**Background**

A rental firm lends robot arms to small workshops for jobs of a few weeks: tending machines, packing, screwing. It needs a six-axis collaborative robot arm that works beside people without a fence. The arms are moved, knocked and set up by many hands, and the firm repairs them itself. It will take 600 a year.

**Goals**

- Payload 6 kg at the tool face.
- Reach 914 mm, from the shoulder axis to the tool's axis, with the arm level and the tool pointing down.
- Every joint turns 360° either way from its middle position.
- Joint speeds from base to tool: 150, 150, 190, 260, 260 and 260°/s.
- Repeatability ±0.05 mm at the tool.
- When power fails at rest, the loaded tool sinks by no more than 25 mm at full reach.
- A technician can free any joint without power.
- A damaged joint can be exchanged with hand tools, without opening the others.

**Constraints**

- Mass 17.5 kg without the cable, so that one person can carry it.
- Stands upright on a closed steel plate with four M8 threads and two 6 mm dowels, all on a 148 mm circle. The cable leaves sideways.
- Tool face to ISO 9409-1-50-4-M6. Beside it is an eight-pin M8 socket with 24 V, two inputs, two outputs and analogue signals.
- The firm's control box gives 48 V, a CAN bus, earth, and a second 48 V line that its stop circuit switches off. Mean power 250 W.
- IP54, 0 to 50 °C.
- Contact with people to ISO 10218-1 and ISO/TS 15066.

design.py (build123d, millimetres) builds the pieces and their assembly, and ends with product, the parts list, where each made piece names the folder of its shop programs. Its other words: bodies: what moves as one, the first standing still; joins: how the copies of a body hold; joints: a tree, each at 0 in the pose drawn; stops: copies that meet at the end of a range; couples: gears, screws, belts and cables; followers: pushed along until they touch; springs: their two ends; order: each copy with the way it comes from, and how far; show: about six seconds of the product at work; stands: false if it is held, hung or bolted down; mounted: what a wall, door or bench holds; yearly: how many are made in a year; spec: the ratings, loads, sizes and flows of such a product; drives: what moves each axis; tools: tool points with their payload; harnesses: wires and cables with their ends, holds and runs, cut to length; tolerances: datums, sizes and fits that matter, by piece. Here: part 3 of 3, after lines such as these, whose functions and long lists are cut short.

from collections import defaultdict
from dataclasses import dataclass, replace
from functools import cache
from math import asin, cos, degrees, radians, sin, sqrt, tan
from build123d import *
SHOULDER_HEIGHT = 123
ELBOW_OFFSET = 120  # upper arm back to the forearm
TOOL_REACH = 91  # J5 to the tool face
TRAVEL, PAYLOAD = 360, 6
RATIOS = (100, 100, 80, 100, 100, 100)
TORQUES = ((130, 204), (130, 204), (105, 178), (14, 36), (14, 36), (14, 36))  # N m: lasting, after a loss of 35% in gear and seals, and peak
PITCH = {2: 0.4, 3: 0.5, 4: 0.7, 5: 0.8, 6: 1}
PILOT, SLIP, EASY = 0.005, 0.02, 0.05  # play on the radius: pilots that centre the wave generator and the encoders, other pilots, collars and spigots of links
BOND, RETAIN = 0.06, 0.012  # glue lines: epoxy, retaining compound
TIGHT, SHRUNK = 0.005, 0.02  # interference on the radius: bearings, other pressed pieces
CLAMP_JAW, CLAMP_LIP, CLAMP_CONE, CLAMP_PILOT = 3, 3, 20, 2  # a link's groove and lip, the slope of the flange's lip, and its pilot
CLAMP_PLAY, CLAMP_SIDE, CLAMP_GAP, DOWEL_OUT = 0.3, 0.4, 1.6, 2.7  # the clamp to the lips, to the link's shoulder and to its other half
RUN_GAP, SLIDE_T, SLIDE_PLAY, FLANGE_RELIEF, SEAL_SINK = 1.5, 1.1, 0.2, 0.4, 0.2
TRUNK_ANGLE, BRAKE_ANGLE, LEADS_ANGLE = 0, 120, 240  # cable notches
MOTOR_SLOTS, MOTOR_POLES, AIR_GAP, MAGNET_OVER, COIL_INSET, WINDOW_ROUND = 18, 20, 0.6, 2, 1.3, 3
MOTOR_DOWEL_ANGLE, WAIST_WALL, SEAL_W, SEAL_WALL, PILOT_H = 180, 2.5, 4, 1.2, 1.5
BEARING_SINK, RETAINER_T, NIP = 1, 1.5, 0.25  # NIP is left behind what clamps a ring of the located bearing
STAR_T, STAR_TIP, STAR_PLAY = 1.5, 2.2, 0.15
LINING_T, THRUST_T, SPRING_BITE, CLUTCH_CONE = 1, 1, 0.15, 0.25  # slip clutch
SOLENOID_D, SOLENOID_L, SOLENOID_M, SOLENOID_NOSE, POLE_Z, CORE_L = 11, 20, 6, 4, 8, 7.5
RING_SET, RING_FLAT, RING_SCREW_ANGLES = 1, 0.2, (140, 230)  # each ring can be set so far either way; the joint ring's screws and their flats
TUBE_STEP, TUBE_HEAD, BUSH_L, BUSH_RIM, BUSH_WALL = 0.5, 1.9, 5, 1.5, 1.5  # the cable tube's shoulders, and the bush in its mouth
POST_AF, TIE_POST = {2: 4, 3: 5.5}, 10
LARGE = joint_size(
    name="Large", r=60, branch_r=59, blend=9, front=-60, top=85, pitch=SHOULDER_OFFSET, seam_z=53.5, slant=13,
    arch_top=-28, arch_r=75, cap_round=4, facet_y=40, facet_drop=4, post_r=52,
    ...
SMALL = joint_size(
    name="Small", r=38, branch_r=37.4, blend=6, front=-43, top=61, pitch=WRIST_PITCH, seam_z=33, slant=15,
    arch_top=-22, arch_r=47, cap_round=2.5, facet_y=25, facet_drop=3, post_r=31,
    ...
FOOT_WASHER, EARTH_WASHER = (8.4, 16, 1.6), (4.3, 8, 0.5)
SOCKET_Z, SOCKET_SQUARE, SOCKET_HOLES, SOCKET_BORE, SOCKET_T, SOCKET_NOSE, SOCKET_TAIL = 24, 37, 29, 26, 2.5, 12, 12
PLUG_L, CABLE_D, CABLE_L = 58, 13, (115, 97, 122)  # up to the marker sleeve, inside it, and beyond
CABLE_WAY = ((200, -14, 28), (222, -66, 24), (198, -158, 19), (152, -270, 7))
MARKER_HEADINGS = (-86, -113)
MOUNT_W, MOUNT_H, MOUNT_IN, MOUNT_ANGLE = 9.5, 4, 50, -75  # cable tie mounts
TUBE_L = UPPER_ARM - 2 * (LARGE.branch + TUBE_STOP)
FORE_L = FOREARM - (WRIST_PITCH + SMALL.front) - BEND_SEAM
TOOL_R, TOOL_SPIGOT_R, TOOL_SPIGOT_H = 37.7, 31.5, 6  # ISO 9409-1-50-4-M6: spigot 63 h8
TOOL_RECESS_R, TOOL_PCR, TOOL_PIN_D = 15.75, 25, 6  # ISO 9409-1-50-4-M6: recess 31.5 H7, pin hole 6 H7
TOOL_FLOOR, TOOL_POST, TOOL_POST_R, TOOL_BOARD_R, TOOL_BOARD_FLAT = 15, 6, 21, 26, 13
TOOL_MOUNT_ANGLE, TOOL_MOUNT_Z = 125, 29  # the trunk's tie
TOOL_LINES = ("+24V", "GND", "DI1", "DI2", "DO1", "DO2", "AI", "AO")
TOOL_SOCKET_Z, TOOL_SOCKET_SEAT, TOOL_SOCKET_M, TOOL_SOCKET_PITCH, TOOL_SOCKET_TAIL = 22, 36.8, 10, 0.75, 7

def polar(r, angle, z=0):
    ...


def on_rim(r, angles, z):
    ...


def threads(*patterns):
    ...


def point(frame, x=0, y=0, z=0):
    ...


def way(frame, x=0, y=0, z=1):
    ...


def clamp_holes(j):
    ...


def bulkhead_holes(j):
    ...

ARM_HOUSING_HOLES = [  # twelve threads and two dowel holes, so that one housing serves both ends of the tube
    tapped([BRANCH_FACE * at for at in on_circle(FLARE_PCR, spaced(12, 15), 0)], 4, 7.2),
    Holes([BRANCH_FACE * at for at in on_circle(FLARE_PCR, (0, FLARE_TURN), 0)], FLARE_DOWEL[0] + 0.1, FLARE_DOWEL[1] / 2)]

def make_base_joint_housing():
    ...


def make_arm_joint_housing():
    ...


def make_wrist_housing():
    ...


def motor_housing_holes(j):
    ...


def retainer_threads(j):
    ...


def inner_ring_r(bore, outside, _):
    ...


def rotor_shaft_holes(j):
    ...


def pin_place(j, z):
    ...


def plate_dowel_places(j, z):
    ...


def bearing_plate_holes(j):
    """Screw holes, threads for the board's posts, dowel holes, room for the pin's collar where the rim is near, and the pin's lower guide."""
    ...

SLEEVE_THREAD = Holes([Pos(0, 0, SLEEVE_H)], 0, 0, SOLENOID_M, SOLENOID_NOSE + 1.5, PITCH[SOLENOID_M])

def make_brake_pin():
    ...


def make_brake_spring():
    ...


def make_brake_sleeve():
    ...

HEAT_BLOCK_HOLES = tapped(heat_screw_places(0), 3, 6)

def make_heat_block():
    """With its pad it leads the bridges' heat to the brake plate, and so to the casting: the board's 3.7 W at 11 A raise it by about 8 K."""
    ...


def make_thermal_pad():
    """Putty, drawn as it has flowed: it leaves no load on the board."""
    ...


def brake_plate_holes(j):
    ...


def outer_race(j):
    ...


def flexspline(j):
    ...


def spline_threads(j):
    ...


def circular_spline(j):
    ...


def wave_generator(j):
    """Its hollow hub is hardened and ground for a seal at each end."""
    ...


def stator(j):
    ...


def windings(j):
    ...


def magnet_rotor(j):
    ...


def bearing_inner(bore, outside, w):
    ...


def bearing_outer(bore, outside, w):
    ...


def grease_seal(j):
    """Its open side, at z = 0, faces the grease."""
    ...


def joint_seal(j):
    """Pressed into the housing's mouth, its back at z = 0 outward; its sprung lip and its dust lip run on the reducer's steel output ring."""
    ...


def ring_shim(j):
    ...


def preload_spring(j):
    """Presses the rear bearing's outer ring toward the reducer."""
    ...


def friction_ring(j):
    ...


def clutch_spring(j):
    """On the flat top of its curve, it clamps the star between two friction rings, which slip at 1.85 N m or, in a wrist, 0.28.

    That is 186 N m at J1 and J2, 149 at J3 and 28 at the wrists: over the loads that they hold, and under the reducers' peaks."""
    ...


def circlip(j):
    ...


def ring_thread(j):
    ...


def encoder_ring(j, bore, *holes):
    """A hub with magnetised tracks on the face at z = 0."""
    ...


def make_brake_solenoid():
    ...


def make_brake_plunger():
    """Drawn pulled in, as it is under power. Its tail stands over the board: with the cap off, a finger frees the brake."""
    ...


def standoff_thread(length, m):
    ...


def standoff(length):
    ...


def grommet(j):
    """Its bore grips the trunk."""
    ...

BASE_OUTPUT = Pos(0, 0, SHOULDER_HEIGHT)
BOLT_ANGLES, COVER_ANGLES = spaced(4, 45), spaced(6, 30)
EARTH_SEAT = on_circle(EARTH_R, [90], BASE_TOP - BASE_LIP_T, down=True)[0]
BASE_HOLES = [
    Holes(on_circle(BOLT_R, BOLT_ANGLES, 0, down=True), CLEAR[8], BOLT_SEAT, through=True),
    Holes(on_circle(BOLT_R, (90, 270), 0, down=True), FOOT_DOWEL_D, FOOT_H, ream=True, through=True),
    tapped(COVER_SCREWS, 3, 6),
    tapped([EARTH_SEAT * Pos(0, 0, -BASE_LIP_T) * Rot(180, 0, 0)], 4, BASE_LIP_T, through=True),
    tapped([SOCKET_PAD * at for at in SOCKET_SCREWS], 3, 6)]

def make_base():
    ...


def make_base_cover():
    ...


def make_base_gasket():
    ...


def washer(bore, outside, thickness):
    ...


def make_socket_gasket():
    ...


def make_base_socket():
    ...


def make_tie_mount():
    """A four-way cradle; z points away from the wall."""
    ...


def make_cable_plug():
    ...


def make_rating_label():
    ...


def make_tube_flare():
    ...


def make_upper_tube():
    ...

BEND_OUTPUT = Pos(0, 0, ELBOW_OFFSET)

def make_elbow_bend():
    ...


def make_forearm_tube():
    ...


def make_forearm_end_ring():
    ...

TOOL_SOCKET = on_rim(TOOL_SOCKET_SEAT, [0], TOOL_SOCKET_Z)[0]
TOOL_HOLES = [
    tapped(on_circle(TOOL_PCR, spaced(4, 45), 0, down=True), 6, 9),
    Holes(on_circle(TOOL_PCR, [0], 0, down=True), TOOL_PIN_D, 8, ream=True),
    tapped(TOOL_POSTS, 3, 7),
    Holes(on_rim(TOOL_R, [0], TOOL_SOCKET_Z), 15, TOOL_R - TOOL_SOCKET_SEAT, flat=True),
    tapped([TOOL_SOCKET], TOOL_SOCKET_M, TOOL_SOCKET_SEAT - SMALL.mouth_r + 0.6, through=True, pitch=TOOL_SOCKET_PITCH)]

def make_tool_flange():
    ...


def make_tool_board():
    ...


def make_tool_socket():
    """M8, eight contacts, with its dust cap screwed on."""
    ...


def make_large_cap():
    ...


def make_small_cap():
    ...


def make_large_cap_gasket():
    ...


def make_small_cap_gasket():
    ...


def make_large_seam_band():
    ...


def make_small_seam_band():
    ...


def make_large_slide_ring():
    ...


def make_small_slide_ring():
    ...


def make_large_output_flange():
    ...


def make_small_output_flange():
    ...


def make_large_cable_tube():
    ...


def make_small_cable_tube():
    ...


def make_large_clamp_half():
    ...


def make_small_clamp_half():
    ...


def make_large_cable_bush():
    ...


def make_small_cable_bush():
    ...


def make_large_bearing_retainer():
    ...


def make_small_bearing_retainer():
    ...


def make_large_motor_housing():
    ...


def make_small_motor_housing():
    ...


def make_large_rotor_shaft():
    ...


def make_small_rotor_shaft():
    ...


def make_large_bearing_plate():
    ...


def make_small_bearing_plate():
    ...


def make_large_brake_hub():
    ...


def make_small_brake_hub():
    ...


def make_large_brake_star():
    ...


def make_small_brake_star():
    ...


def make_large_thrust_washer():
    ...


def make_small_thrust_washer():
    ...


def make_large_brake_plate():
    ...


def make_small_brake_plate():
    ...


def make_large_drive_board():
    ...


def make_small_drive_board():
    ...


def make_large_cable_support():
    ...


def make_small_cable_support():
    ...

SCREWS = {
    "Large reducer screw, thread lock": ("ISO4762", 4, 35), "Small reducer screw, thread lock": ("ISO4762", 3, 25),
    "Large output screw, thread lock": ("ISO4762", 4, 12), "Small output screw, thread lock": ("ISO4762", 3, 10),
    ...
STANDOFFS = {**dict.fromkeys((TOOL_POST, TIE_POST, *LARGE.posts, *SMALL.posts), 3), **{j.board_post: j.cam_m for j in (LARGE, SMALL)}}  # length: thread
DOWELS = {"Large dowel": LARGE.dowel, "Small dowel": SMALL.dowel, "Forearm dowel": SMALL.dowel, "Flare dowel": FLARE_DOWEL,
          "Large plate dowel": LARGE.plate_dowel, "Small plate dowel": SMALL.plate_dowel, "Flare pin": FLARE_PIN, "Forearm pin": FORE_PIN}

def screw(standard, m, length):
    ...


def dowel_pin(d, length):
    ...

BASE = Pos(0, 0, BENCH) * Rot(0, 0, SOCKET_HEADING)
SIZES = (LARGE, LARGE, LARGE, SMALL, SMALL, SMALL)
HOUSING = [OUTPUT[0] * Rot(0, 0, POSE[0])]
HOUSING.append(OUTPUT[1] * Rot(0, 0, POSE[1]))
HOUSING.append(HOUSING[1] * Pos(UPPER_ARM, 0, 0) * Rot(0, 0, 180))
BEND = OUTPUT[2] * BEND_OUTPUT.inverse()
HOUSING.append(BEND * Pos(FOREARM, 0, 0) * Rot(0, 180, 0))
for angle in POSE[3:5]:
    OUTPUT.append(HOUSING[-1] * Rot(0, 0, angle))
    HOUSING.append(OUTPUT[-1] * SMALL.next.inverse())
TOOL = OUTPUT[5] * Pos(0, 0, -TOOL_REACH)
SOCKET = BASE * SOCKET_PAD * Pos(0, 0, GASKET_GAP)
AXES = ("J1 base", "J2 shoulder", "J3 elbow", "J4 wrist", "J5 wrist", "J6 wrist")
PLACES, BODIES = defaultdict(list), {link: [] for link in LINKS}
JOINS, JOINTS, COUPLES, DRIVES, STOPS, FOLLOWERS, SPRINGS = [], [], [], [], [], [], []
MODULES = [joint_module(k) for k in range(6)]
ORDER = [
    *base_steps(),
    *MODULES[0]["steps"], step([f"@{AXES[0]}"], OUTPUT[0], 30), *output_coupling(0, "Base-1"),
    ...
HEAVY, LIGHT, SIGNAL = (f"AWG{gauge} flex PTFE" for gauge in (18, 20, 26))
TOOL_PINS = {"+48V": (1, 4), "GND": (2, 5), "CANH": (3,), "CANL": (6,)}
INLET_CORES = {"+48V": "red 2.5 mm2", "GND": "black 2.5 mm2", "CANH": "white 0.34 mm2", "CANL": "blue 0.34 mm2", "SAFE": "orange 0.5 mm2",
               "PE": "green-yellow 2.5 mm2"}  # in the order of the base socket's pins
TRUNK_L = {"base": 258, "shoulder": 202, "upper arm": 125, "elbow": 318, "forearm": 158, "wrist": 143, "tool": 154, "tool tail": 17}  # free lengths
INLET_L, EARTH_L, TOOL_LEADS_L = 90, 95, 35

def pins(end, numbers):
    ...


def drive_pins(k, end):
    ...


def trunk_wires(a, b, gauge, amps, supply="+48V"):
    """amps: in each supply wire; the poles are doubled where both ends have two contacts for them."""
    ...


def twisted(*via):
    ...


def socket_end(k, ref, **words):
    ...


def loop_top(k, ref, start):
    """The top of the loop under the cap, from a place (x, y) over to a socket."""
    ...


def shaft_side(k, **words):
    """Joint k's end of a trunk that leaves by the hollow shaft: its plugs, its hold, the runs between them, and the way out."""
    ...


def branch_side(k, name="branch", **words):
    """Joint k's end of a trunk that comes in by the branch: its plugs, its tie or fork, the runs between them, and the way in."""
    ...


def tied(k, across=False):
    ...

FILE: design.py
def base_harnesses():
    ends, holds, loops, out = shaft_side(0)
    tail = SOCKET * Pos(0, 0, -SOCKET_TAIL)
    ends["inlet"] = {"on": "Base socket-1", "by": "solder", "at": point(tail), "out": way(tail, z=-1), "row": way(tail, y=1, z=0), "pitch": 4}
    lug = BASE * EARTH_SEAT * Pos(0, 0, EARTH_WASHER[2])
    # Trunk and earth lead are soldered to the socket on the bench, before it is screwed on
    return [{"name": "Base trunk", "after": f"@{AXES[0]}", "ends": ends, "holds": holds | {"wall": tied(0, across=True)},
             "runs": [*loops, ["grommet", TRUNK_L["base"], *out, point(BASE, -22, -22, SOCKET_Z), "wall"],
                      twisted("wall", INLET_L, point(BASE, 45, -5, SOCKET_Z), "inlet")],
             "wires": trunk_wires(pins("inlet", {net: (pin,) for pin, net in enumerate(INLET_CORES, 1)}), drive_pins(0, "shaft"), LIGHT, 5)},
            {"name": "Earth lead", "after": "Earth screw-1",
             "ends": {"inlet": {"on": "Base socket-1", "by": "solder", "at": point(tail, -7, 3), "out": way(tail, z=-1)},
                      "lug": {"on": "Earth screw-1", "by": "ring M4", "at": point(lug), "out": way(BASE, y=-1, z=0), "row": way(lug)}},
             "runs": [["inlet", EARTH_L, "lug"]], "wires": [["PE", "inlet.1", "lug.1", "AWG16 silicone green-yellow"]]},
            {"name": "Arm cable",
             "ends": {"plug": {"on": "Base socket-1", "drawn": "Cable plug-1", "by": "M23 7", "at": point(SOCKET, z=PLUG_L), "out": way(SOCKET)},
                      "box": {"by": "open", "at": point(BASE, *CABLE_WAY[-1]), "out": way(BASE, *polar(1, 68))}},
             "holds": {name: {"at": point(BASE, *at), "along": way(BASE, *polar(1, heading))}
                       for name, at, heading in zip(("sleeve start", "sleeve end"), CABLE_WAY[1:], MARKER_HEADINGS)},
             "runs": [["plug", CABLE_L[0], point(BASE, *CABLE_WAY[0]), "sleeve start"],
                      {"via": ["sleeve start", CABLE_L[1], "sleeve end"], "cover": "white shrink"}, ["sleeve end", CABLE_L[2], "box"]],
             "cables": [{"kind": "3x2.5 + 1x0.5 + 1x2x0.34 screened twisted pair 120 ohm, black PUR robot cable", "d": CABLE_D, "from": "plug", "to": "box",
                         "cores": [[net, str(pin), str(pin), core, {"+48V": 5, "GND": 5, "SAFE": 0.4}.get(net, 0.05)]
                                   for pin, (net, core) in enumerate(INLET_CORES.items(), 1)]}]}]


def joint_trunk(name, k, neighbour, gauge, amps, length):
    """Tied in the neighbour's branch on the bench, and threaded through joint k's hollow shaft as the two are coupled."""
    (ends, holds, loops, out), (far, tie, tails, way_in) = shaft_side(k, after=f"@{AXES[max(k, neighbour)]}"), branch_side(neighbour)
    return {"name": name, "after": MODULES[neighbour]["board"], "ends": ends | far, "holds": holds | tie,
            "runs": [*loops, ["grommet", length, *out, *way_in], *tails],
            "wires": trunk_wires(drive_pins(neighbour, "branch"), drive_pins(k, "shaft"), gauge, amps)}


def upper_arm_trunk():
    low, low_tie, low_tails, way_down = branch_side(1, "shoulder", after="@upper link")
    high, high_tie, high_tails, way_up = branch_side(2, "elbow", after=f"@{AXES[2]}")
    return {"name": "Upper arm trunk", "after": "Tie mount-3", "ends": low | high, "holds": {"low": tied(1), "high": tied(2)} | low_tie | high_tie,
            "runs": [twisted("low", TRUNK_L["upper arm"], *way_down), *low_tails,
                     twisted("low", TUBE_L - 2 * MOUNT_IN + 2, "high", TRUNK_L["upper arm"], *way_up), *high_tails],
            "wires": trunk_wires(drive_pins(1, "shoulder"), drive_pins(2, "elbow"), HEAVY, 3.5)}


def forearm_trunk():
    (ends, holds, loops, out), (far, tie, tails, way_in) = shaft_side(2, after="@fore link"), branch_side(3, after=f"@{AXES[3]}")
    return {"name": "Forearm trunk", "after": "Tie mount-5", "ends": ends | far, "holds": holds | tie | {"elbow": tied(3), "wrist": tied(4)},
            "runs": [*loops, ["grommet", TRUNK_L["elbow"], *out, point(BEND, 25), "elbow"],
                     twisted("elbow", FORE_L - 2 * MOUNT_IN + 2, "wrist", TRUNK_L["forearm"], *way_in), *tails],
            "wires": trunk_wires(drive_pins(2, "shaft"), drive_pins(3, "branch"), LIGHT, 2.5)}


def tool_harnesses():
    ends, holds, loops, out = shaft_side(5, after="@tool head")
    ends["tool"] = {"board": "Tool board-1", "ref": "J1"}
    tail = TOOL * TOOL_SOCKET * Pos(0, 0, -TOOL_SOCKET_TAIL)
    colours = ("white", "brown", "green", "yellow", "grey", "pink", "blue", "red")  # DIN 47100
    # The trunk is plugged and tied in the open tool head, and threaded through J6 as the head goes on
    return [{"name": "Tool trunk", "after": "Tie mount-6", "ends": ends, "holds": holds | {"wall": tied(5, across=True)},
             "runs": [*loops, ["grommet", TRUNK_L["tool"], *out, point(TOOL, *polar(16, TOOL_MOUNT_ANGLE - 65, TOOL_MOUNT_Z)), "wall"],
                      twisted("wall", TRUNK_L["tool tail"], "tool")],
             "wires": trunk_wires(drive_pins(5, "shaft"), pins("tool", TOOL_PINS), SIGNAL, 0.3, "+48V>INLET")},
            {"name": "Tool socket leads", "after": "Tool board-1",
             "ends": {"socket": {"on": "Tool socket-1", "by": "lead", "at": point(tail), "out": way(tail, z=-1), "row": way(tail, y=1, z=0), "pitch": 1},
                      "board": {"board": "Tool board-1", "ref": "J2"}},
             "runs": [["socket", TOOL_LEADS_L, point(TOOL, TOOL_BOARD_FLAT, 0, TOOL_SOCKET_Z + 12), "board"]],
             "wires": [[net, f"socket.{pin}", f"board.{pin}", f"AWG26 PTFE {colour}", 0.8 if pin < 3 else 0.2]
                       for pin, (net, colour) in enumerate(zip(TOOL_LINES, colours), 1)]}]


def joint_leads(k):
    j, at, module = SIZES[k], HOUSING[k], MODULES[k]
    coil = at * pin_place(j, j.solenoid) * on_rim(SOLENOID_D / 2, [-BRAKE_ANGLE], SOLENOID_L - 2)[0]
    gauge, amps = j.phase_wire
    fan = dict(zip("ABC", (-1, 0, 1)))  # the leads leave the end face one slot apart
    ends = {phase: {"on": module["coils"], "by": "lead", "at": point(at, *polar(j.lead_r, LEADS_ANGLE + side * 360 / MOTOR_SLOTS, j.coil_end)),
                    "out": way(at)} for phase, side in fan.items()}

    frame, low, r = at * Rot(0, 0, LEADS_ANGLE), j.rim + j.window[1] / 2, (j.can_r + j.r - j.wall) / 2
    holds, runs = {}, []
    for phase, side in fan.items():  # each is bent out through the window, and held there by a dab of silicone
        bend, rise = Vector(polar(j.lead_r, side * 360 / MOTOR_SLOTS, low)), Vector(r, side * j.notch[0] / 6, low)
        holds[f"dab {phase}"] = {"by": "glue", "on": module["can"], "at": point(frame, *(bend + rise) / 2), "along": way(frame, *(rise - bend).normalized())}
        runs.append({"via": [phase, point(frame, *bend), f"dab {phase}", point(frame, *rise), point(frame, r, rise.Y, j.board + 8),
                             loop_top(k, "J3", polar(r, LEADS_ANGLE)[:2]), "drive"], "dressed": True})
    return [{"name": f"{AXES[k]} motor leads", "after": module["coils"], "ends": ends | {"drive": socket_end(k, "J3", after=module["board"])},
             "holds": holds, "runs": runs,
             "wires": [[f"PH{phase}", f"{phase}.1", f"drive.{pin}", f"AWG{gauge} PTFE {colour}", amps]
                       for pin, (phase, colour) in enumerate(zip("ABC", ("yellow", "red", "black")), 1)]},
            {"name": f"{AXES[k]} brake leads", "after": module["board"],
             "ends": {"coil": {"on": module["solenoid"], "by": "lead", "at": point(coil), "out": way(coil), "row": way(coil, y=1, z=0), "pitch": 1.5},
                      "drive": socket_end(k, "J4")},
             "runs": [["coil", j.brake_l, loop_top(k, "J4", (0.4 * j.board_r, j.pin_r)), "drive"]],
             "wires": [[net, f"coil.{pin}", f"drive.{pin}", "AWG26 silicone blue", 0.06] for pin, net in enumerate(("SAFE", "BRAKE"), 1)]}]


HARNESSES = [*base_harnesses(), joint_trunk("Shoulder trunk", 1, 0, LIGHT, 4.5, TRUNK_L["shoulder"]), upper_arm_trunk(), forearm_trunk(),
             joint_trunk("Wrist 1 trunk", 3, 4, SIGNAL, 1, TRUNK_L["wrist"]), joint_trunk("Wrist 2 trunk", 4, 5, SIGNAL, 0.75, TRUNK_L["wrist"]),
             *tool_harnesses(), *(harness for k in range(6) for harness in joint_leads(k))]


def copies(piece, shape):
    return [place * shape for place in PLACES[piece]]


if __name__ == "__main__":
    assembly = Compound(children=[
        *copies("Base", make_base()),  # Base
        *copies("Base cover", make_base_cover()),  # Base cover
        *copies("Base gasket", make_base_gasket()),  # Base gasket
        *copies("Socket gasket", make_socket_gasket()),  # Socket gasket
        *copies("Base socket", make_base_socket()),  # Base socket
        *copies("Tie mount", make_tie_mount()),  # Tie mount
        *copies("Cable plug", make_cable_plug()),  # Cable plug
        *copies("Base joint housing", make_base_joint_housing()),  # Base joint housing
        *copies("Rating label", make_rating_label()),  # Rating label

        *copies("Arm joint housing", make_arm_joint_housing()),  # Arm joint housing
        *copies("Tube flare", make_tube_flare()),  # Tube flare
        *copies("Upper tube", make_upper_tube()),  # Upper tube
        *copies("Elbow bend", make_elbow_bend()),  # Elbow bend
        *copies("Forearm tube", make_forearm_tube()),  # Forearm tube
        *copies("Forearm end ring", make_forearm_end_ring()),  # Forearm end ring
        *copies("Wrist housing", make_wrist_housing()),  # Wrist housing
        *copies("Tool flange", make_tool_flange()),  # Tool flange
        *copies("Tool board", make_tool_board()),  # Tool board
        *copies("Tool socket", make_tool_socket()),  # Tool socket
        *copies("Brake solenoid", make_brake_solenoid()),  # Brake solenoid
        *copies("Brake plunger", make_brake_plunger()),  # Brake plunger
        *copies("Brake pin", make_brake_pin()),  # Brake pin
        *copies("Brake spring", make_brake_spring()),  # Brake spring
        *copies("Brake sleeve", make_brake_sleeve()),  # Brake sleeve
        *copies("Heat block", make_heat_block()),  # Heat block
        *copies("Thermal pad", make_thermal_pad()),  # Thermal pad
        *copies("Large cap", make_large_cap()),  # Large cap
        *copies("Large cap gasket", make_large_cap_gasket()),  # Large cap gasket
        *copies("Large seam band", make_large_seam_band()),  # Large seam band
        *copies("Large slide ring", make_large_slide_ring()),  # Large slide ring
        *copies("Large output flange", make_large_output_flange()),  # Large output flange
        *copies("Large cable tube", make_large_cable_tube()),  # Large cable tube
        *copies("Large cable bush", make_large_cable_bush()),  # Large cable bush
        *copies("Large clamp half", make_large_clamp_half()),  # Large clamp half
        *copies("Large bearing retainer", make_large_bearing_retainer()),  # Large bearing retainer
        *copies("Large motor housing", make_large_motor_housing()),  # Large motor housing
        *copies("Large rotor shaft", make_large_rotor_shaft()),  # Large rotor shaft
        *copies("Large bearing plate", make_large_bearing_plate()),  # Large bearing plate
        *copies("Large brake hub", make_large_brake_hub()),  # Large brake hub
        *copies("Large brake star", make_large_brake_star()),  # Large brake star
        *copies("Large thrust washer", make_large_thrust_washer()),  # Large thrust washer
        *copies("Large friction ring", friction_ring(LARGE)),  # Large friction ring
        *copies("Large brake plate", make_large_brake_plate()),  # Large brake plate
        *copies("Large drive board", make_large_drive_board()),  # Large drive board
        *copies("Large cable support", make_large_cable_support()),  # Large cable support
        *copies("Large motor stator", stator(LARGE)),  # Large motor stator
        *copies("Large motor windings", windings(LARGE)),  # Large motor windings
        *copies("Large motor rotor", magnet_rotor(LARGE)),  # Large motor rotor
        *copies("Large bearing inner ring", bearing_inner(*LARGE.rotor_bearing)),  # Large bearing inner ring
        *copies("Large bearing outer ring", bearing_outer(*LARGE.rotor_bearing)),  # Large bearing outer ring
        *copies("Large tube bearing inner ring", bearing_inner(*LARGE.tube_bearing)),  # Large tube bearing inner ring
        *copies("Large tube bearing outer ring", bearing_outer(*LARGE.tube_bearing)),  # Large tube bearing outer ring
        *copies("Large grease seal", grease_seal(LARGE)),  # Large grease seal
        *copies("Large joint seal", joint_seal(LARGE)),  # Large joint seal
        *copies("Large ring shim", ring_shim(LARGE)),  # Large ring shim
        *copies("Large preload spring", preload_spring(LARGE)),  # Large preload spring
        *copies("Large clutch spring", clutch_spring(LARGE)),  # Large clutch spring
        *copies("Large circlip", circlip(LARGE)),  # Large circlip
        *copies("Large motor encoder ring", encoder_ring(LARGE, LARGE.ring_bore)),  # Large motor encoder ring
        *copies("Large joint encoder ring", encoder_ring(LARGE, LARGE.tube_r, ring_thread(LARGE))),  # Large joint encoder ring
        *copies("Large grommet", grommet(LARGE)),  # Large grommet
        *copies("Small cap", make_small_cap()),  # Small cap
        *copies("Small cap gasket", make_small_cap_gasket()),  # Small cap gasket
        *copies("Small seam band", make_small_seam_band()),  # Small seam band
        *copies("Small slide ring", make_small_slide_ring()),  # Small slide ring
        *copies("Small output flange", make_small_output_flange()),  # Small output flange
        *copies("Small cable tube", make_small_cable_tube()),  # Small cable tube
        *copies("Small cable bush", make_small_cable_bush()),  # Small cable bush
        *copies("Small clamp half", make_small_clamp_half()),  # Small clamp half
        *copies("Small bearing retainer", make_small_bearing_retainer()),  # Small bearing retainer
        *copies("Small motor housing", make_small_motor_housing()),  # Small motor housing
        *copies("Small rotor shaft", make_small_rotor_shaft()),  # Small rotor shaft
        *copies("Small bearing plate", make_small_bearing_plate()),  # Small bearing plate
        *copies("Small brake hub", make_small_brake_hub()),  # Small brake hub
        *copies("Small brake star", make_small_brake_star()),  # Small brake star
        *copies("Small thrust washer", make_small_thrust_washer()),  # Small thrust washer
        *copies("Small friction ring", friction_ring(SMALL)),  # Small friction ring
        *copies("Small brake plate", make_small_brake_plate()),  # Small brake plate
        *copies("Small drive board", make_small_drive_board()),  # Small drive board
        *copies("Small cable support", make_small_cable_support()),  # Small cable support
        *copies("Small motor stator", stator(SMALL)),  # Small motor stator
        *copies("Small motor windings", windings(SMALL)),  # Small motor windings
        *copies("Small motor rotor", magnet_rotor(SMALL)),  # Small motor rotor
        *copies("Small bearing inner ring", bearing_inner(*SMALL.rotor_bearing)),  # Small bearing inner ring
        *copies("Small bearing outer ring", bearing_outer(*SMALL.rotor_bearing)),  # Small bearing outer ring
        *copies("Small tube bearing inner ring", bearing_inner(*SMALL.tube_bearing)),  # Small tube bearing inner ring
        *copies("Small tube bearing outer ring", bearing_outer(*SMALL.tube_bearing)),  # Small tube bearing outer ring
        *copies("Small grease seal", grease_seal(SMALL)),  # Small grease seal
        *copies("Small joint seal", joint_seal(SMALL)),  # Small joint seal
        *copies("Small ring shim", ring_shim(SMALL)),  # Small ring shim
        *copies("Small preload spring", preload_spring(SMALL)),  # Small preload spring
        *copies("Small clutch spring", clutch_spring(SMALL)),  # Small clutch spring
        *copies("Small circlip", circlip(SMALL)),  # Small circlip
        *copies("Small motor encoder ring", encoder_ring(SMALL, SMALL.ring_bore)),  # Small motor encoder ring
        *copies("Small joint encoder ring", encoder_ring(SMALL, SMALL.tube_r, ring_thread(SMALL))),  # Small joint encoder ring
        *copies("Small grommet", grommet(SMALL)),  # Small grommet
        *copies("Large crossed roller race", outer_race(LARGE)),  # Large crossed roller race
        *copies("Large flexspline", flexspline(LARGE)),  # Large flexspline
        *copies("Large circular spline", circular_spline(LARGE)),  # Large circular spline
        *copies("Large wave generator", wave_generator(LARGE)),  # Large wave generator
        *copies("Elbow crossed roller race", outer_race(LARGE)),  # Elbow crossed roller race
        *copies("Elbow flexspline", flexspline(LARGE)),  # Elbow flexspline
        *copies("Elbow circular spline", circular_spline(LARGE)),  # Elbow circular spline
        *copies("Elbow wave generator", wave_generator(LARGE)),  # Elbow wave generator
        *copies("Small crossed roller race", outer_race(SMALL)),  # Small crossed roller race
        *copies("Small flexspline", flexspline(SMALL)),  # Small flexspline
        *copies("Small circular spline", circular_spline(SMALL)),  # Small circular spline
        *copies("Small wave generator", wave_generator(SMALL)),  # Small wave generator
        *copies("Standoff 6", standoff(6)),  # Standoff 6
        *copies("Standoff 7", standoff(7)),  # Standoff 7
        *copies("Standoff 10", standoff(10)),  # Standoff 10
        *copies("Standoff 15", standoff(15)),  # Standoff 15
        *copies("Standoff 18", standoff(18)),  # Standoff 18
        *copies("Standoff 28", standoff(28)),  # Standoff 28
        *copies("Standoff 40", standoff(40)),  # Standoff 40
        *copies("Large reducer screw, thread lock", screw(*SCREWS["Large reducer screw, thread lock"])),  # Large reducer screw, thread lock
        *copies("Small reducer screw, thread lock", screw(*SCREWS["Small reducer screw, thread lock"])),  # Small reducer screw, thread lock
        *copies("Large output screw, thread lock", screw(*SCREWS["Large output screw, thread lock"])),  # Large output screw, thread lock
        *copies("Small output screw, thread lock", screw(*SCREWS["Small output screw, thread lock"])),  # Small output screw, thread lock
        *copies("Large cam screw, thread lock", screw(*SCREWS["Large cam screw, thread lock"])),  # Large cam screw, thread lock
        *copies("Small cam screw, thread lock", screw(*SCREWS["Small cam screw, thread lock"])),  # Small cam screw, thread lock
        *copies("Large plate screw, thread lock", screw(*SCREWS["Large plate screw, thread lock"])),  # Large plate screw, thread lock
        *copies("Small plate screw, thread lock", screw(*SCREWS["Small plate screw, thread lock"])),  # Small plate screw, thread lock
        *copies("Large motor screw, thread lock", screw(*SCREWS["Large motor screw, thread lock"])),  # Large motor screw, thread lock
        *copies("Large coupling screw, thread lock", screw(*SCREWS["Large coupling screw, thread lock"])),  # Large coupling screw, thread lock
        *copies("Small motor screw, thread lock", screw(*SCREWS["Small motor screw, thread lock"])),  # Small motor screw, thread lock
        *copies("Small coupling screw, thread lock", screw(*SCREWS["Small coupling screw, thread lock"])),  # Small coupling screw, thread lock
        *copies("Large retainer screw, thread lock", screw(*SCREWS["Large retainer screw, thread lock"])),  # Large retainer screw, thread lock
        *copies("Small retainer screw, thread lock", screw(*SCREWS["Small retainer screw, thread lock"])),  # Small retainer screw, thread lock
        *copies("Large board screw, thread lock", screw(*SCREWS["Large board screw, thread lock"])),  # Large board screw, thread lock
        *copies("Small board screw, thread lock", screw(*SCREWS["Small board screw, thread lock"])),  # Small board screw, thread lock
        *copies("Heat block screw, thread lock", screw(*SCREWS["Heat block screw, thread lock"])),  # Heat block screw, thread lock
        *copies("Flare screw, thread lock", screw(*SCREWS["Flare screw, thread lock"])),  # Flare screw, thread lock
        *copies("Cap screw, nylon patch", screw(*SCREWS["Cap screw, nylon patch"])),  # Cap screw, nylon patch
        *copies("Socket screw", screw(*SCREWS["Socket screw"])),  # Socket screw
        *copies("Cover screw", screw(*SCREWS["Cover screw"])),  # Cover screw
        *copies("Board screw", screw(*SCREWS["Board screw"])),  # Board screw
        *copies("Earth screw", screw(*SCREWS["Earth screw"])),  # Earth screw
        *copies("Ring screw, thread lock", screw(*SCREWS["Ring screw, thread lock"])),  # Ring screw, thread lock
        *copies("Earth washer", washer(*EARTH_WASHER)),  # Earth washer
        *copies("Foot washer", washer(*FOOT_WASHER)),  # Foot washer
        *copies("Foot bolt", screw(*SCREWS["Foot bolt"])),  # Foot bolt
        *copies("Large dowel", dowel_pin(*DOWELS["Large dowel"])),  # Large dowel
        *copies("Small dowel", dowel_pin(*DOWELS["Small dowel"])),  # Small dowel
        *copies("Forearm dowel", dowel_pin(*DOWELS["Forearm dowel"])),  # Forearm dowel
        *copies("Flare dowel", dowel_pin(*DOWELS["Flare dowel"])),  # Flare dowel
        *copies("Large plate dowel", dowel_pin(*DOWELS["Large plate dowel"])),  # Large plate dowel
        *copies("Small plate dowel", dowel_pin(*DOWELS["Small plate dowel"])),  # Small plate dowel
        *copies("Flare pin", dowel_pin(*DOWELS["Flare pin"])),  # Flare pin
        *copies("Forearm pin", dowel_pin(*DOWELS["Forearm pin"])),  # Forearm pin
    ])


# ---------------------------------------------------------------- product
GREY = "#c4c6cc paint"
CASTING, BAR, HARD_BAR, SHEET = "aluminium A356", "aluminium 6061-T6", "aluminium 7075-T6", "aluminium 5052-H32"


def made(name, material, finish, *holes, **words):
    listed = {"threads": threads(*holes)} if holes else {}
    return {name: {"folder": name.lower().replace(" ", "_"), "material": material, "finish": finish, **listed, **words}}


def bought(name, what, material, finish, grams, **words):
    return {name: {"bought": what, "material": material, "finish": finish, "grams": grams, **words}}


def axial_thread(male, d, pitch, z0, z1):
    return {"male": male, "d": d, "pitch": pitch, "from": [0, 0, z0], "to": [0, 0, z1]}


def reducer_pieces(name, j, what, grams):
    return {**bought(f"{name} crossed roller race", what, "bearing steel", "blackened steel", grams[0]),
            **bought(f"{name} flexspline", what, "alloy steel", "bright steel", grams[1]),
            **bought(f"{name} circular spline", what, "bearing steel", "grey steel", grams[2], threads=threads(spline_threads(j))),
            **bought(f"{name} wave generator", what, "alloy steel", "bright steel", grams[3])}


def joint_pieces(j, motor, motor_grams, bearing, bearing_grams, tail, tail_grams, preload, clutch, ring_grams):
    n = j.name
    seal = f"shaft seal {2 * j.track_r:g} x {2 * j.seal_r:g} x {SEAL_W}, NBR"
    ring = f"magnetic encoder ring {2 * j.ring_r:g}, two tracks, absolute"
    lining = f"friction ring for slip clutches {2 * j.star_hub:g} x {2 * (j.shaft_r + STAR_PLAY):g} x {LINING_T}, dry, coefficient 0.35"
    clip = f"shaft circlip DIN 471 {2 * j.shaft_r:g} x {j.clip_t}, groove {2 * j.clip_groove:g} x {j.clip_t + 0.1:g}"
    return {**made(f"{n} cap", "PC-ABS", "#c4c6cc plastic"),
            **made(f"{n} cap gasket", "foam", "black rubber"),  # closed-cell EPDM
            **made(f"{n} seam band", "silicone", "#b9bcc3 rubber"),
            **made(f"{n} slide ring", "PTFE", "dark grey plastic"),
            **made(f"{n} output flange", HARD_BAR, "aluminium"),
            **made(f"{n} cable tube", BAR, "aluminium"),
            **made(f"{n} cable bush", "acetal (POM)", "white plastic"),
            **made(f"{n} clamp half", HARD_BAR, "aluminium", *clamp_holes(j)),
            **made(f"{n} bearing retainer", "stainless steel 304", "stainless steel", retainer_threads(j)),
            **made(f"{n} motor housing", BAR, "aluminium", *motor_housing_holes(j)),
            **made(f"{n} rotor shaft", HARD_BAR, "aluminium", *rotor_shaft_holes(j)),
            **made(f"{n} bearing plate", BAR, "aluminium", *bearing_plate_holes(j)),
            **made(f"{n} brake hub", "steel C45", "blackened steel"),
            **made(f"{n} brake star", "alloy steel 42CrMo4", "bright steel"),
            **made(f"{n} thrust washer", "stainless spring steel 301", "stainless steel"),
            **made(f"{n} brake plate", SHEET, "aluminium", *brake_plate_holes(j)),
            **made(f"{n} drive board", "FR4", "green"),
            **made(f"{n} cable support", SHEET, "aluminium"),
            **bought(f"{n} motor stator", motor, "laminated silicon steel", "steel", motor_grams[0]),
            **bought(f"{n} motor windings", motor, "copper, potted", "copper", motor_grams[1]),
            **bought(f"{n} motor rotor", motor, "steel ring with neodymium magnets", "nickel", motor_grams[2]),
            **bought(f"{n} bearing inner ring", bearing, "bearing steel", "bright steel", bearing_grams[0]),
            **bought(f"{n} bearing outer ring", bearing, "bearing steel", "bright steel", bearing_grams[1]),
            **bought(f"{n} tube bearing inner ring", tail, "bearing steel", "bright steel", tail_grams[0]),
            **bought(f"{n} tube bearing outer ring", tail, "bearing steel", "bright steel", tail_grams[1]),
            **bought(f"{n} grease seal", seal, "rubber NBR", "black rubber", round(j.track_r / 6, 1)),
            **bought(f"{n} joint seal", f"shaft seal {2 * j.out_r:g} x {2 * j.gear_r:g} x {j.joint_seal_w} with dust lip, NBR", "rubber NBR", "black rubber",
                     round(j.out_r * j.joint_seal_w / 11)),
            **bought(f"{n} ring shim", f"shim ring {2 * j.ring_bore:g} x {2 * j.shim_r} x {RING_SET}, steel, DIN 988; chosen at assembly, 0.5 to 1.5 in steps of 0.1",
                     "steel", "bright steel", round((j.shim_r ** 2 - j.ring_bore ** 2) / 41, 1)),
            **bought(f"{n} friction ring", lining, "resin-bonded friction lining", "brown plastic", round(j.star_hub ** 2 / 500, 1)),
            **bought(f"{n} preload spring", preload, "spring steel", "bright steel", round(6 * j.spring_t ** 2 - 0.2, 1), flexible=True),
            **bought(f"{n} clutch spring", clutch, "spring steel", "blackened spring steel", round(24 * j.clutch_t ** 3, 1), flexible=True),
            **bought(f"{n} circlip", clip, "spring steel", "blackened spring steel", round(j.clip_groove * j.clip_w * j.clip_t / 24, 1), flexible=True),
            **bought(f"{n} motor encoder ring", f"{ring}, bore {2 * j.ring_bore:g}", "stainless steel", "dark grey steel", ring_grams),
            **bought(f"{n} joint encoder ring", f"{ring}, set-screw hub, bore {2 * j.tube_r:g}", "stainless steel", "dark grey steel",
                     ring_grams, threads=threads(ring_thread(j))),
            **bought(f"{n} grommet", "rubber grommet for a {0} mm hole, {0} x {1}, 1.5 mm panel".format(*j.grommet), "rubber", "black rubber", 0.2)}


def fit(r, z, size, position=0.03):
    return {"at": [-r, 0, z], "size": size, "position": position}


def level(r, z, place=0.05):
    return {"at": [-r, 0, z], "place": place}


def drawing(datum, *features):
    """datum: (r, z) on the face that lengths count from."""
    return {"general": "ISO 2768-mK", "datums": [[-datum[0], 0, datum[1]]], "features": list(features)}


def moved(frame, features):
    return [feature | {"at": point(frame, *feature["at"])} for feature in features]


def collar_fits(j):
    return [fit(j.mouth_r, j.mate - 1.5, "H8", 0.05), level(j.neck_r, j.mate, 0.02), level(j.lip_r - 0.5, j.seat + CLAMP_JAW, 0.02),
            level(j.lip_r + 2, j.seat)]


def lip_fits(j):
    """The cones of lip and clamp are gauged from their flat faces, to 0.02 each way."""
    return [fit(j.mouth_r - EASY, j.mate - 0.7, "h8", 0.05), level(j.neck_r, j.mate, 0.02)]


def housing_drawing(j, *branch):
    return drawing((j.gear_r - 1, j.ledge), fit(j.gear_r + PILOT, j.ledge - 5, "H7"), fit(j.ledge_r, j.ledge_back - j.floor_t / 2, "H6"),
                   level(j.ledge_r + 1, j.ledge_back), level(j.gear_r + 1, j.front), *branch)


def joint_tolerances(j):
    """The pilots from the reducer's rim to the wave generator, the press fits, and the lengths that lead to the encoders and the running gap."""
    ring, tube = inner_ring_r(*j.rotor_bearing) - 0.4, j.tube_r + TUBE_STEP
    drawings = {
        "motor housing": drawing((j.ledge_r + 1, j.ledge_back), fit(j.ledge_r - PILOT, j.ledge_back - j.floor_t / 2, "h6"),
                                 fit(j.bearing_r + RETAIN, j.front_bearing + 2, "H6"), fit(j.stator_r + SLIP, j.rim - 2, "H6"),
                                 fit(j.seal_r, j.seal + 2, "H8", 0.05), level(j.can_r - 1, j.rim), level(j.shoulder_r + 0.5, j.front_bearing),
                                 level(j.retainer_pcr, j.retainer - NIP)),
        "bearing plate": drawing((j.can_r - 1, j.rim), fit(j.stator_r + SLIP - PILOT, j.rim - 1, "h6"), fit(j.bearing_r + PILOT, j.spring - 2, "H6"),
                                 level(j.can_r - 1, j.brake_plate), level(j.pin_r, j.chamber), level(j.bearing_r - 1, j.spring + j.spring_h),
                                 *({"at": point(at), "size": "H7", "position": 0.03} for at in plate_dowel_places(j, j.brake_plate - 1))),
        "rotor shaft": drawing((ring, j.retainer), fit(j.shaft_r - PILOT, j.shaft_nose + 3, "h6"),
                               *(fit(j.shaft_r + TIGHT, z, "js6") for z in (j.retainer - 2, j.spring - 2)),
                               fit(j.ring_bore + SHRUNK, j.star, "js6"), fit(j.ring_bore - RETAIN, j.motor_ring + 2, "h6"),
                               fit(j.magnet_bore - RETAIN, j.stack + 2, "h7", 0.05), fit(j.tail_r + RETAIN, j.shaft_end - 2, "H7"),
                               level(j.ring_bore + 0.6, j.brake_hub), level(ring, j.rear_bearing), level(j.shaft_bore + 0.5, j.shaft_nose + NIP)),
        "brake hub": drawing((j.shaft_r, j.brake_hub), fit(j.ring_bore, j.star, "H6"), level(j.ring_bore + 0.6, j.shim),
                             level(j.star_hub - 1, j.star - LINING_T), *moved(Rot(0, 0, 90), [level(j.shaft_r - 0.2, j.clip + j.clip_t)])),
        "output flange": drawing((j.out_pcr, j.front), fit(j.pilot_r - SLIP, j.front + 0.6, "h7"), fit(tube, j.front, "H6"),
                                 fit(j.seal_r, j.front, "H8", 0.05), *lip_fits(j),
                                 *[level(j.hub_r, j.front - j.web_t)] * (j.front - j.web_t != j.mate)),
        "cable tube": drawing((tube + 0.7, j.front - j.web_t), fit(tube + SHRUNK, j.front, "js6"), fit(j.tube_r - PILOT, j.shaft_end - 2, "h6"),
                              fit(j.tube_bore + BUSH_WALL, j.tube_mouth + BUSH_L, "H7", 0.1)),
        "cable bush": drawing((j.tube_r + 0.7, j.tube_mouth + BUSH_RIM), fit(j.tube_bore + BUSH_WALL + 2 * SHRUNK, j.tube_mouth + 4, "js8", 0.1)),
        "clamp half": {"general": "ISO 2768-fK", "datums": [[0, j.lip_r - 0.5, j.seat + CLAMP_JAW]],
                       "features": moved(Rot(0, 0, -90), [level(j.lip_r, j.clamp_face), level(j.lip_r, j.clamp_end),
                                                          fit(j.neck_r + CLAMP_PLAY, j.clamp_end + 1, "H9", 0.05), fit(j.lip_r + CLAMP_PLAY, j.mate, "H9", 0.05)])},
        "slide ring": drawing((j.gear_r, j.front), level(j.gear_r, j.front - SLIDE_T, 0.1))}
    return {f"{j.name} {name}": entry for name, entry in drawings.items()}


TOLERANCES = {
    **joint_tolerances(LARGE), **joint_tolerances(SMALL),
    "Base joint housing": housing_drawing(LARGE, *moved(LARGE.next, collar_fits(LARGE))),
    "Arm joint housing": housing_drawing(LARGE),
    "Wrist housing": housing_drawing(SMALL, *moved(SMALL.next, collar_fits(SMALL))),
    "Base": drawing((LARGE.neck_r, SHOULDER_HEIGHT + LARGE.mate), *moved(BASE_OUTPUT, collar_fits(LARGE))),
    "Elbow bend": drawing((LARGE.neck_r, ELBOW_OFFSET + LARGE.mate), *moved(BEND_OUTPUT, collar_fits(LARGE))),
    "Forearm end ring": drawing((SMALL.neck_r, SMALL.mate), *lip_fits(SMALL), level(SMALL.gear_r, SMALL.clamp_face + CLAMP_SIDE)),
    "Tool flange": drawing((TOOL_PCR, 0), fit(TOOL_SPIGOT_R, 3, "h8"), fit(TOOL_RECESS_R, 3, "H7"), fit(-TOOL_PCR, 4, "H7", 0.05),
                           *moved(Pos(0, 0, TOOL_REACH), collar_fits(SMALL)))}


FOOT_BOLTS = [f"Foot bolt-{k + 1}" for k in range(len(BOLT_ANGLES))]
GEAR = "strain wave reducer, high-torque hat unit {}, {} to 1, {} N m average, {} N m peak, with crossed roller bearing"
SOLENOID = "tubular push solenoid 11 x 20, 60 degree cone pole, 24 V, 3 W, stroke 2.5; starts with 2 N when pulsed at 48 V"
product = {
    "name": "Six-axis collaborative robot arm",
    "yearly": 600,
    "pieces": {
        **made("Base", CASTING, GREY, *BASE_HOLES),
        **made("Base cover", SHEET, "aluminium"),
        **made("Base gasket", "rubber NBR", "black rubber"),
        **made("Socket gasket", "rubber NBR", "black rubber"),
        **made("Base joint housing", CASTING, GREY, *bulkhead_holes(LARGE)),
        **made("Arm joint housing", CASTING, GREY, *bulkhead_holes(LARGE), *ARM_HOUSING_HOLES),
        **made("Wrist housing", CASTING, GREY, *bulkhead_holes(SMALL)),
        **made("Tube flare", BAR, GREY),
        **made("Upper tube", BAR, GREY),
        **made("Elbow bend", CASTING, GREY),
        **made("Forearm tube", BAR, GREY),
        **made("Forearm end ring", BAR, GREY),
        **made("Tool flange", BAR, "anodised aluminium", *TOOL_HOLES),
        **made("Tool board", "FR4", "green"),
        **made("Brake pin", "alloy steel 42CrMo4", "bright steel"),
        **made("Brake spring", "stainless steel 304", "stainless steel"),
        **made("Brake sleeve", "phosphor bronze", "bronze", SLEEVE_THREAD),
        **made("Heat block", BAR, "aluminium", HEAT_BLOCK_HOLES),
        **bought("Thermal pad", "thermal putty pad 46 x 10 x 1.5, self-adhesive, insulating, 3.5 W/m K", "silicone", "blue rubber", 2),
        **joint_pieces(LARGE, "frameless torque motor 85 x 19, bore 51, 2 N m", (240, 170, 163), "ball bearing 6807-2Z C3, 35 x 47 x 7", (9, 21),
                       "ball bearing 6704-2Z C3, 20 x 27 x 4", (2, 4),
                       "wave spring washer 46.6 x 39.8 x 0.6, 70 N", "ball bearing disc spring 51.5 x 35.5 x 0.6, 1.5 high, 135 N", 23),
        **joint_pieces(SMALL, "frameless torque motor 50 x 8, bore 26, 0.25 N m", (39.6, 43, 32.5), "ball bearing 6704-2Z C3, 20 x 27 x 4", (2, 4),
                       "ball bearing 6700-2Z, 10 x 15 x 4", (0.7, 1.2),
                       "wave spring washer 26.6 x 23.2 x 0.3, 25 N", "ball bearing disc spring 31.7 x 20.4 x 0.3, 0.9 high, 34 N", 12),
        **reducer_pieces("Large", LARGE, GEAR.format(25, RATIOS[1], 140, 204), (540, 150, 520, 250)),
        **reducer_pieces("Elbow", LARGE, GEAR.format(25, RATIOS[2], 113, 178), (540, 150, 520, 250)),
        **reducer_pieces("Small", SMALL, GEAR.format(14, RATIOS[3], 14, 36), (200, 45, 145, 43)),
        **bought("Brake solenoid", SOLENOID, "zinc steel", "zinc steel", 11, threads=[axial_thread(True, SOLENOID_M, PITCH[SOLENOID_M], 0, -SOLENOID_NOSE)]),
        **bought("Brake plunger", SOLENOID, "steel", "bright steel", 2.5),
        **{name: entry for length, m in STANDOFFS.items() for name, entry in bought(
            f"Standoff {length}", f"male-female hexagon standoff M{m} x {length} + {2 * m}, {POST_AF[m]} across flats, brass", "brass", "nickel",
            round(POST_AF[m] ** 2 * length / 137 + 0.1, 1),
            threads=[axial_thread(True, m, PITCH[m], 0, -2 * m), axial_thread(False, m, PITCH[m], length, length - standoff_thread(length, m))]).items()},
        **bought("Base socket", "circular connector, square flange panel socket 28, 7 pins, 500 V, 25 A", "zinc die casting", "chrome", 45,
                 threads=[axial_thread(True, 30, 1.5, 4, SOCKET_T + SOCKET_NOSE)]),
        **bought("Cable plug", "circular cable plug 28 with cable clamp, 7 pins, 500 V, 25 A", "zinc die casting", "chrome", 85,
                 threads=[axial_thread(False, 30, 1.5, 4, SOCKET_T + SOCKET_NOSE)]),
        **bought("Tool socket", "circular connector M8, 8 pins, panel, with dust cap, 30 V, 1.5 A", "brass, nickel plated", "nickel", 12,
                 threads=[axial_thread(True, TOOL_SOCKET_M, TOOL_SOCKET_PITCH, 0, -TOOL_SOCKET_TAIL)]),
        **bought("Tie mount", "cable tie mount 9.5 x 9.5, four-way, for bonding", "PA6", "white plastic", 0.3),
        **bought("Rating label", "self-adhesive polyester label 105 x 52", "PET", "#dcdde2 plastic", 1),
        **{name: {"bought": f"{standard} M{m}x{length}"} for name, (standard, m, length) in SCREWS.items()},
        **{name: {"bought": "{} M{}x{}".format(*SCREWS[name]), "finish": "stainless steel"} for name in ("Cap screw, nylon patch", "Socket screw")},
        **bought("Earth washer", "serrated lock washer DIN 6798 A 4.3", "spring steel", "zinc steel", 0.15),  # its teeth are left off
        "Foot washer": {"bought": "ISO7089 M8"},
        "Foot bolt": {"bought": "{} M{}x{}".format(*SCREWS["Foot bolt"]), "finish": "blackened steel"},
        **{name: {"bought": "ISO2338 {}x{}".format(*size)} for name, size in DOWELS.items()}},
    "bodies": BODIES,
    "joins": JOINS,
    "joints": JOINTS,
    "stops": STOPS,
    "couples": COUPLES,
    "followers": FOLLOWERS,
    "springs": SPRINGS,
    "drives": DRIVES,
    "tools": [{"on": "Tool flange-1", "at": point(TOOL), "payload_kg": PAYLOAD}],
    "tolerances": TOLERANCES,
    "order": ORDER,
    "harnesses": HARNESSES,
    "show": [
        {"move": dict(zip(AXES, angles)), "seconds": seconds} for angles, seconds in (
            ((10, 25, -15, -40, 0, 30), 1.1), ((10, 45, -20, -65, 0, 30), 0.7), ((-10, 10, -5, -15, 0, 30), 0.7),
            ((-70, 0, 10, 10, 70, 200), 1.1), ((-120, 50, 0, -50, 0, 360), 1.3), ((0, 0, 0, 0, 0, 0), 1.8))],
    "stands": False,
    "mounted": ["Base-1", *FOOT_BOLTS],  # on a steel bench plate that isn't drawn
    "spec": {"grams": 17500, "volts": 48, "watts": 250, "ip": 54, "celsius": [0, 50], "mates": [["Tool flange-1", "PCD 50"]],
             "loads": [{"on": "Tool flange-1", "newtons": round(9.81 * PAYLOAD), "at": point(TOOL)},
                       *({"joint": axis, "newton_metres": peak} for axis, (_, peak) in zip(AXES, TORQUES))]},
}
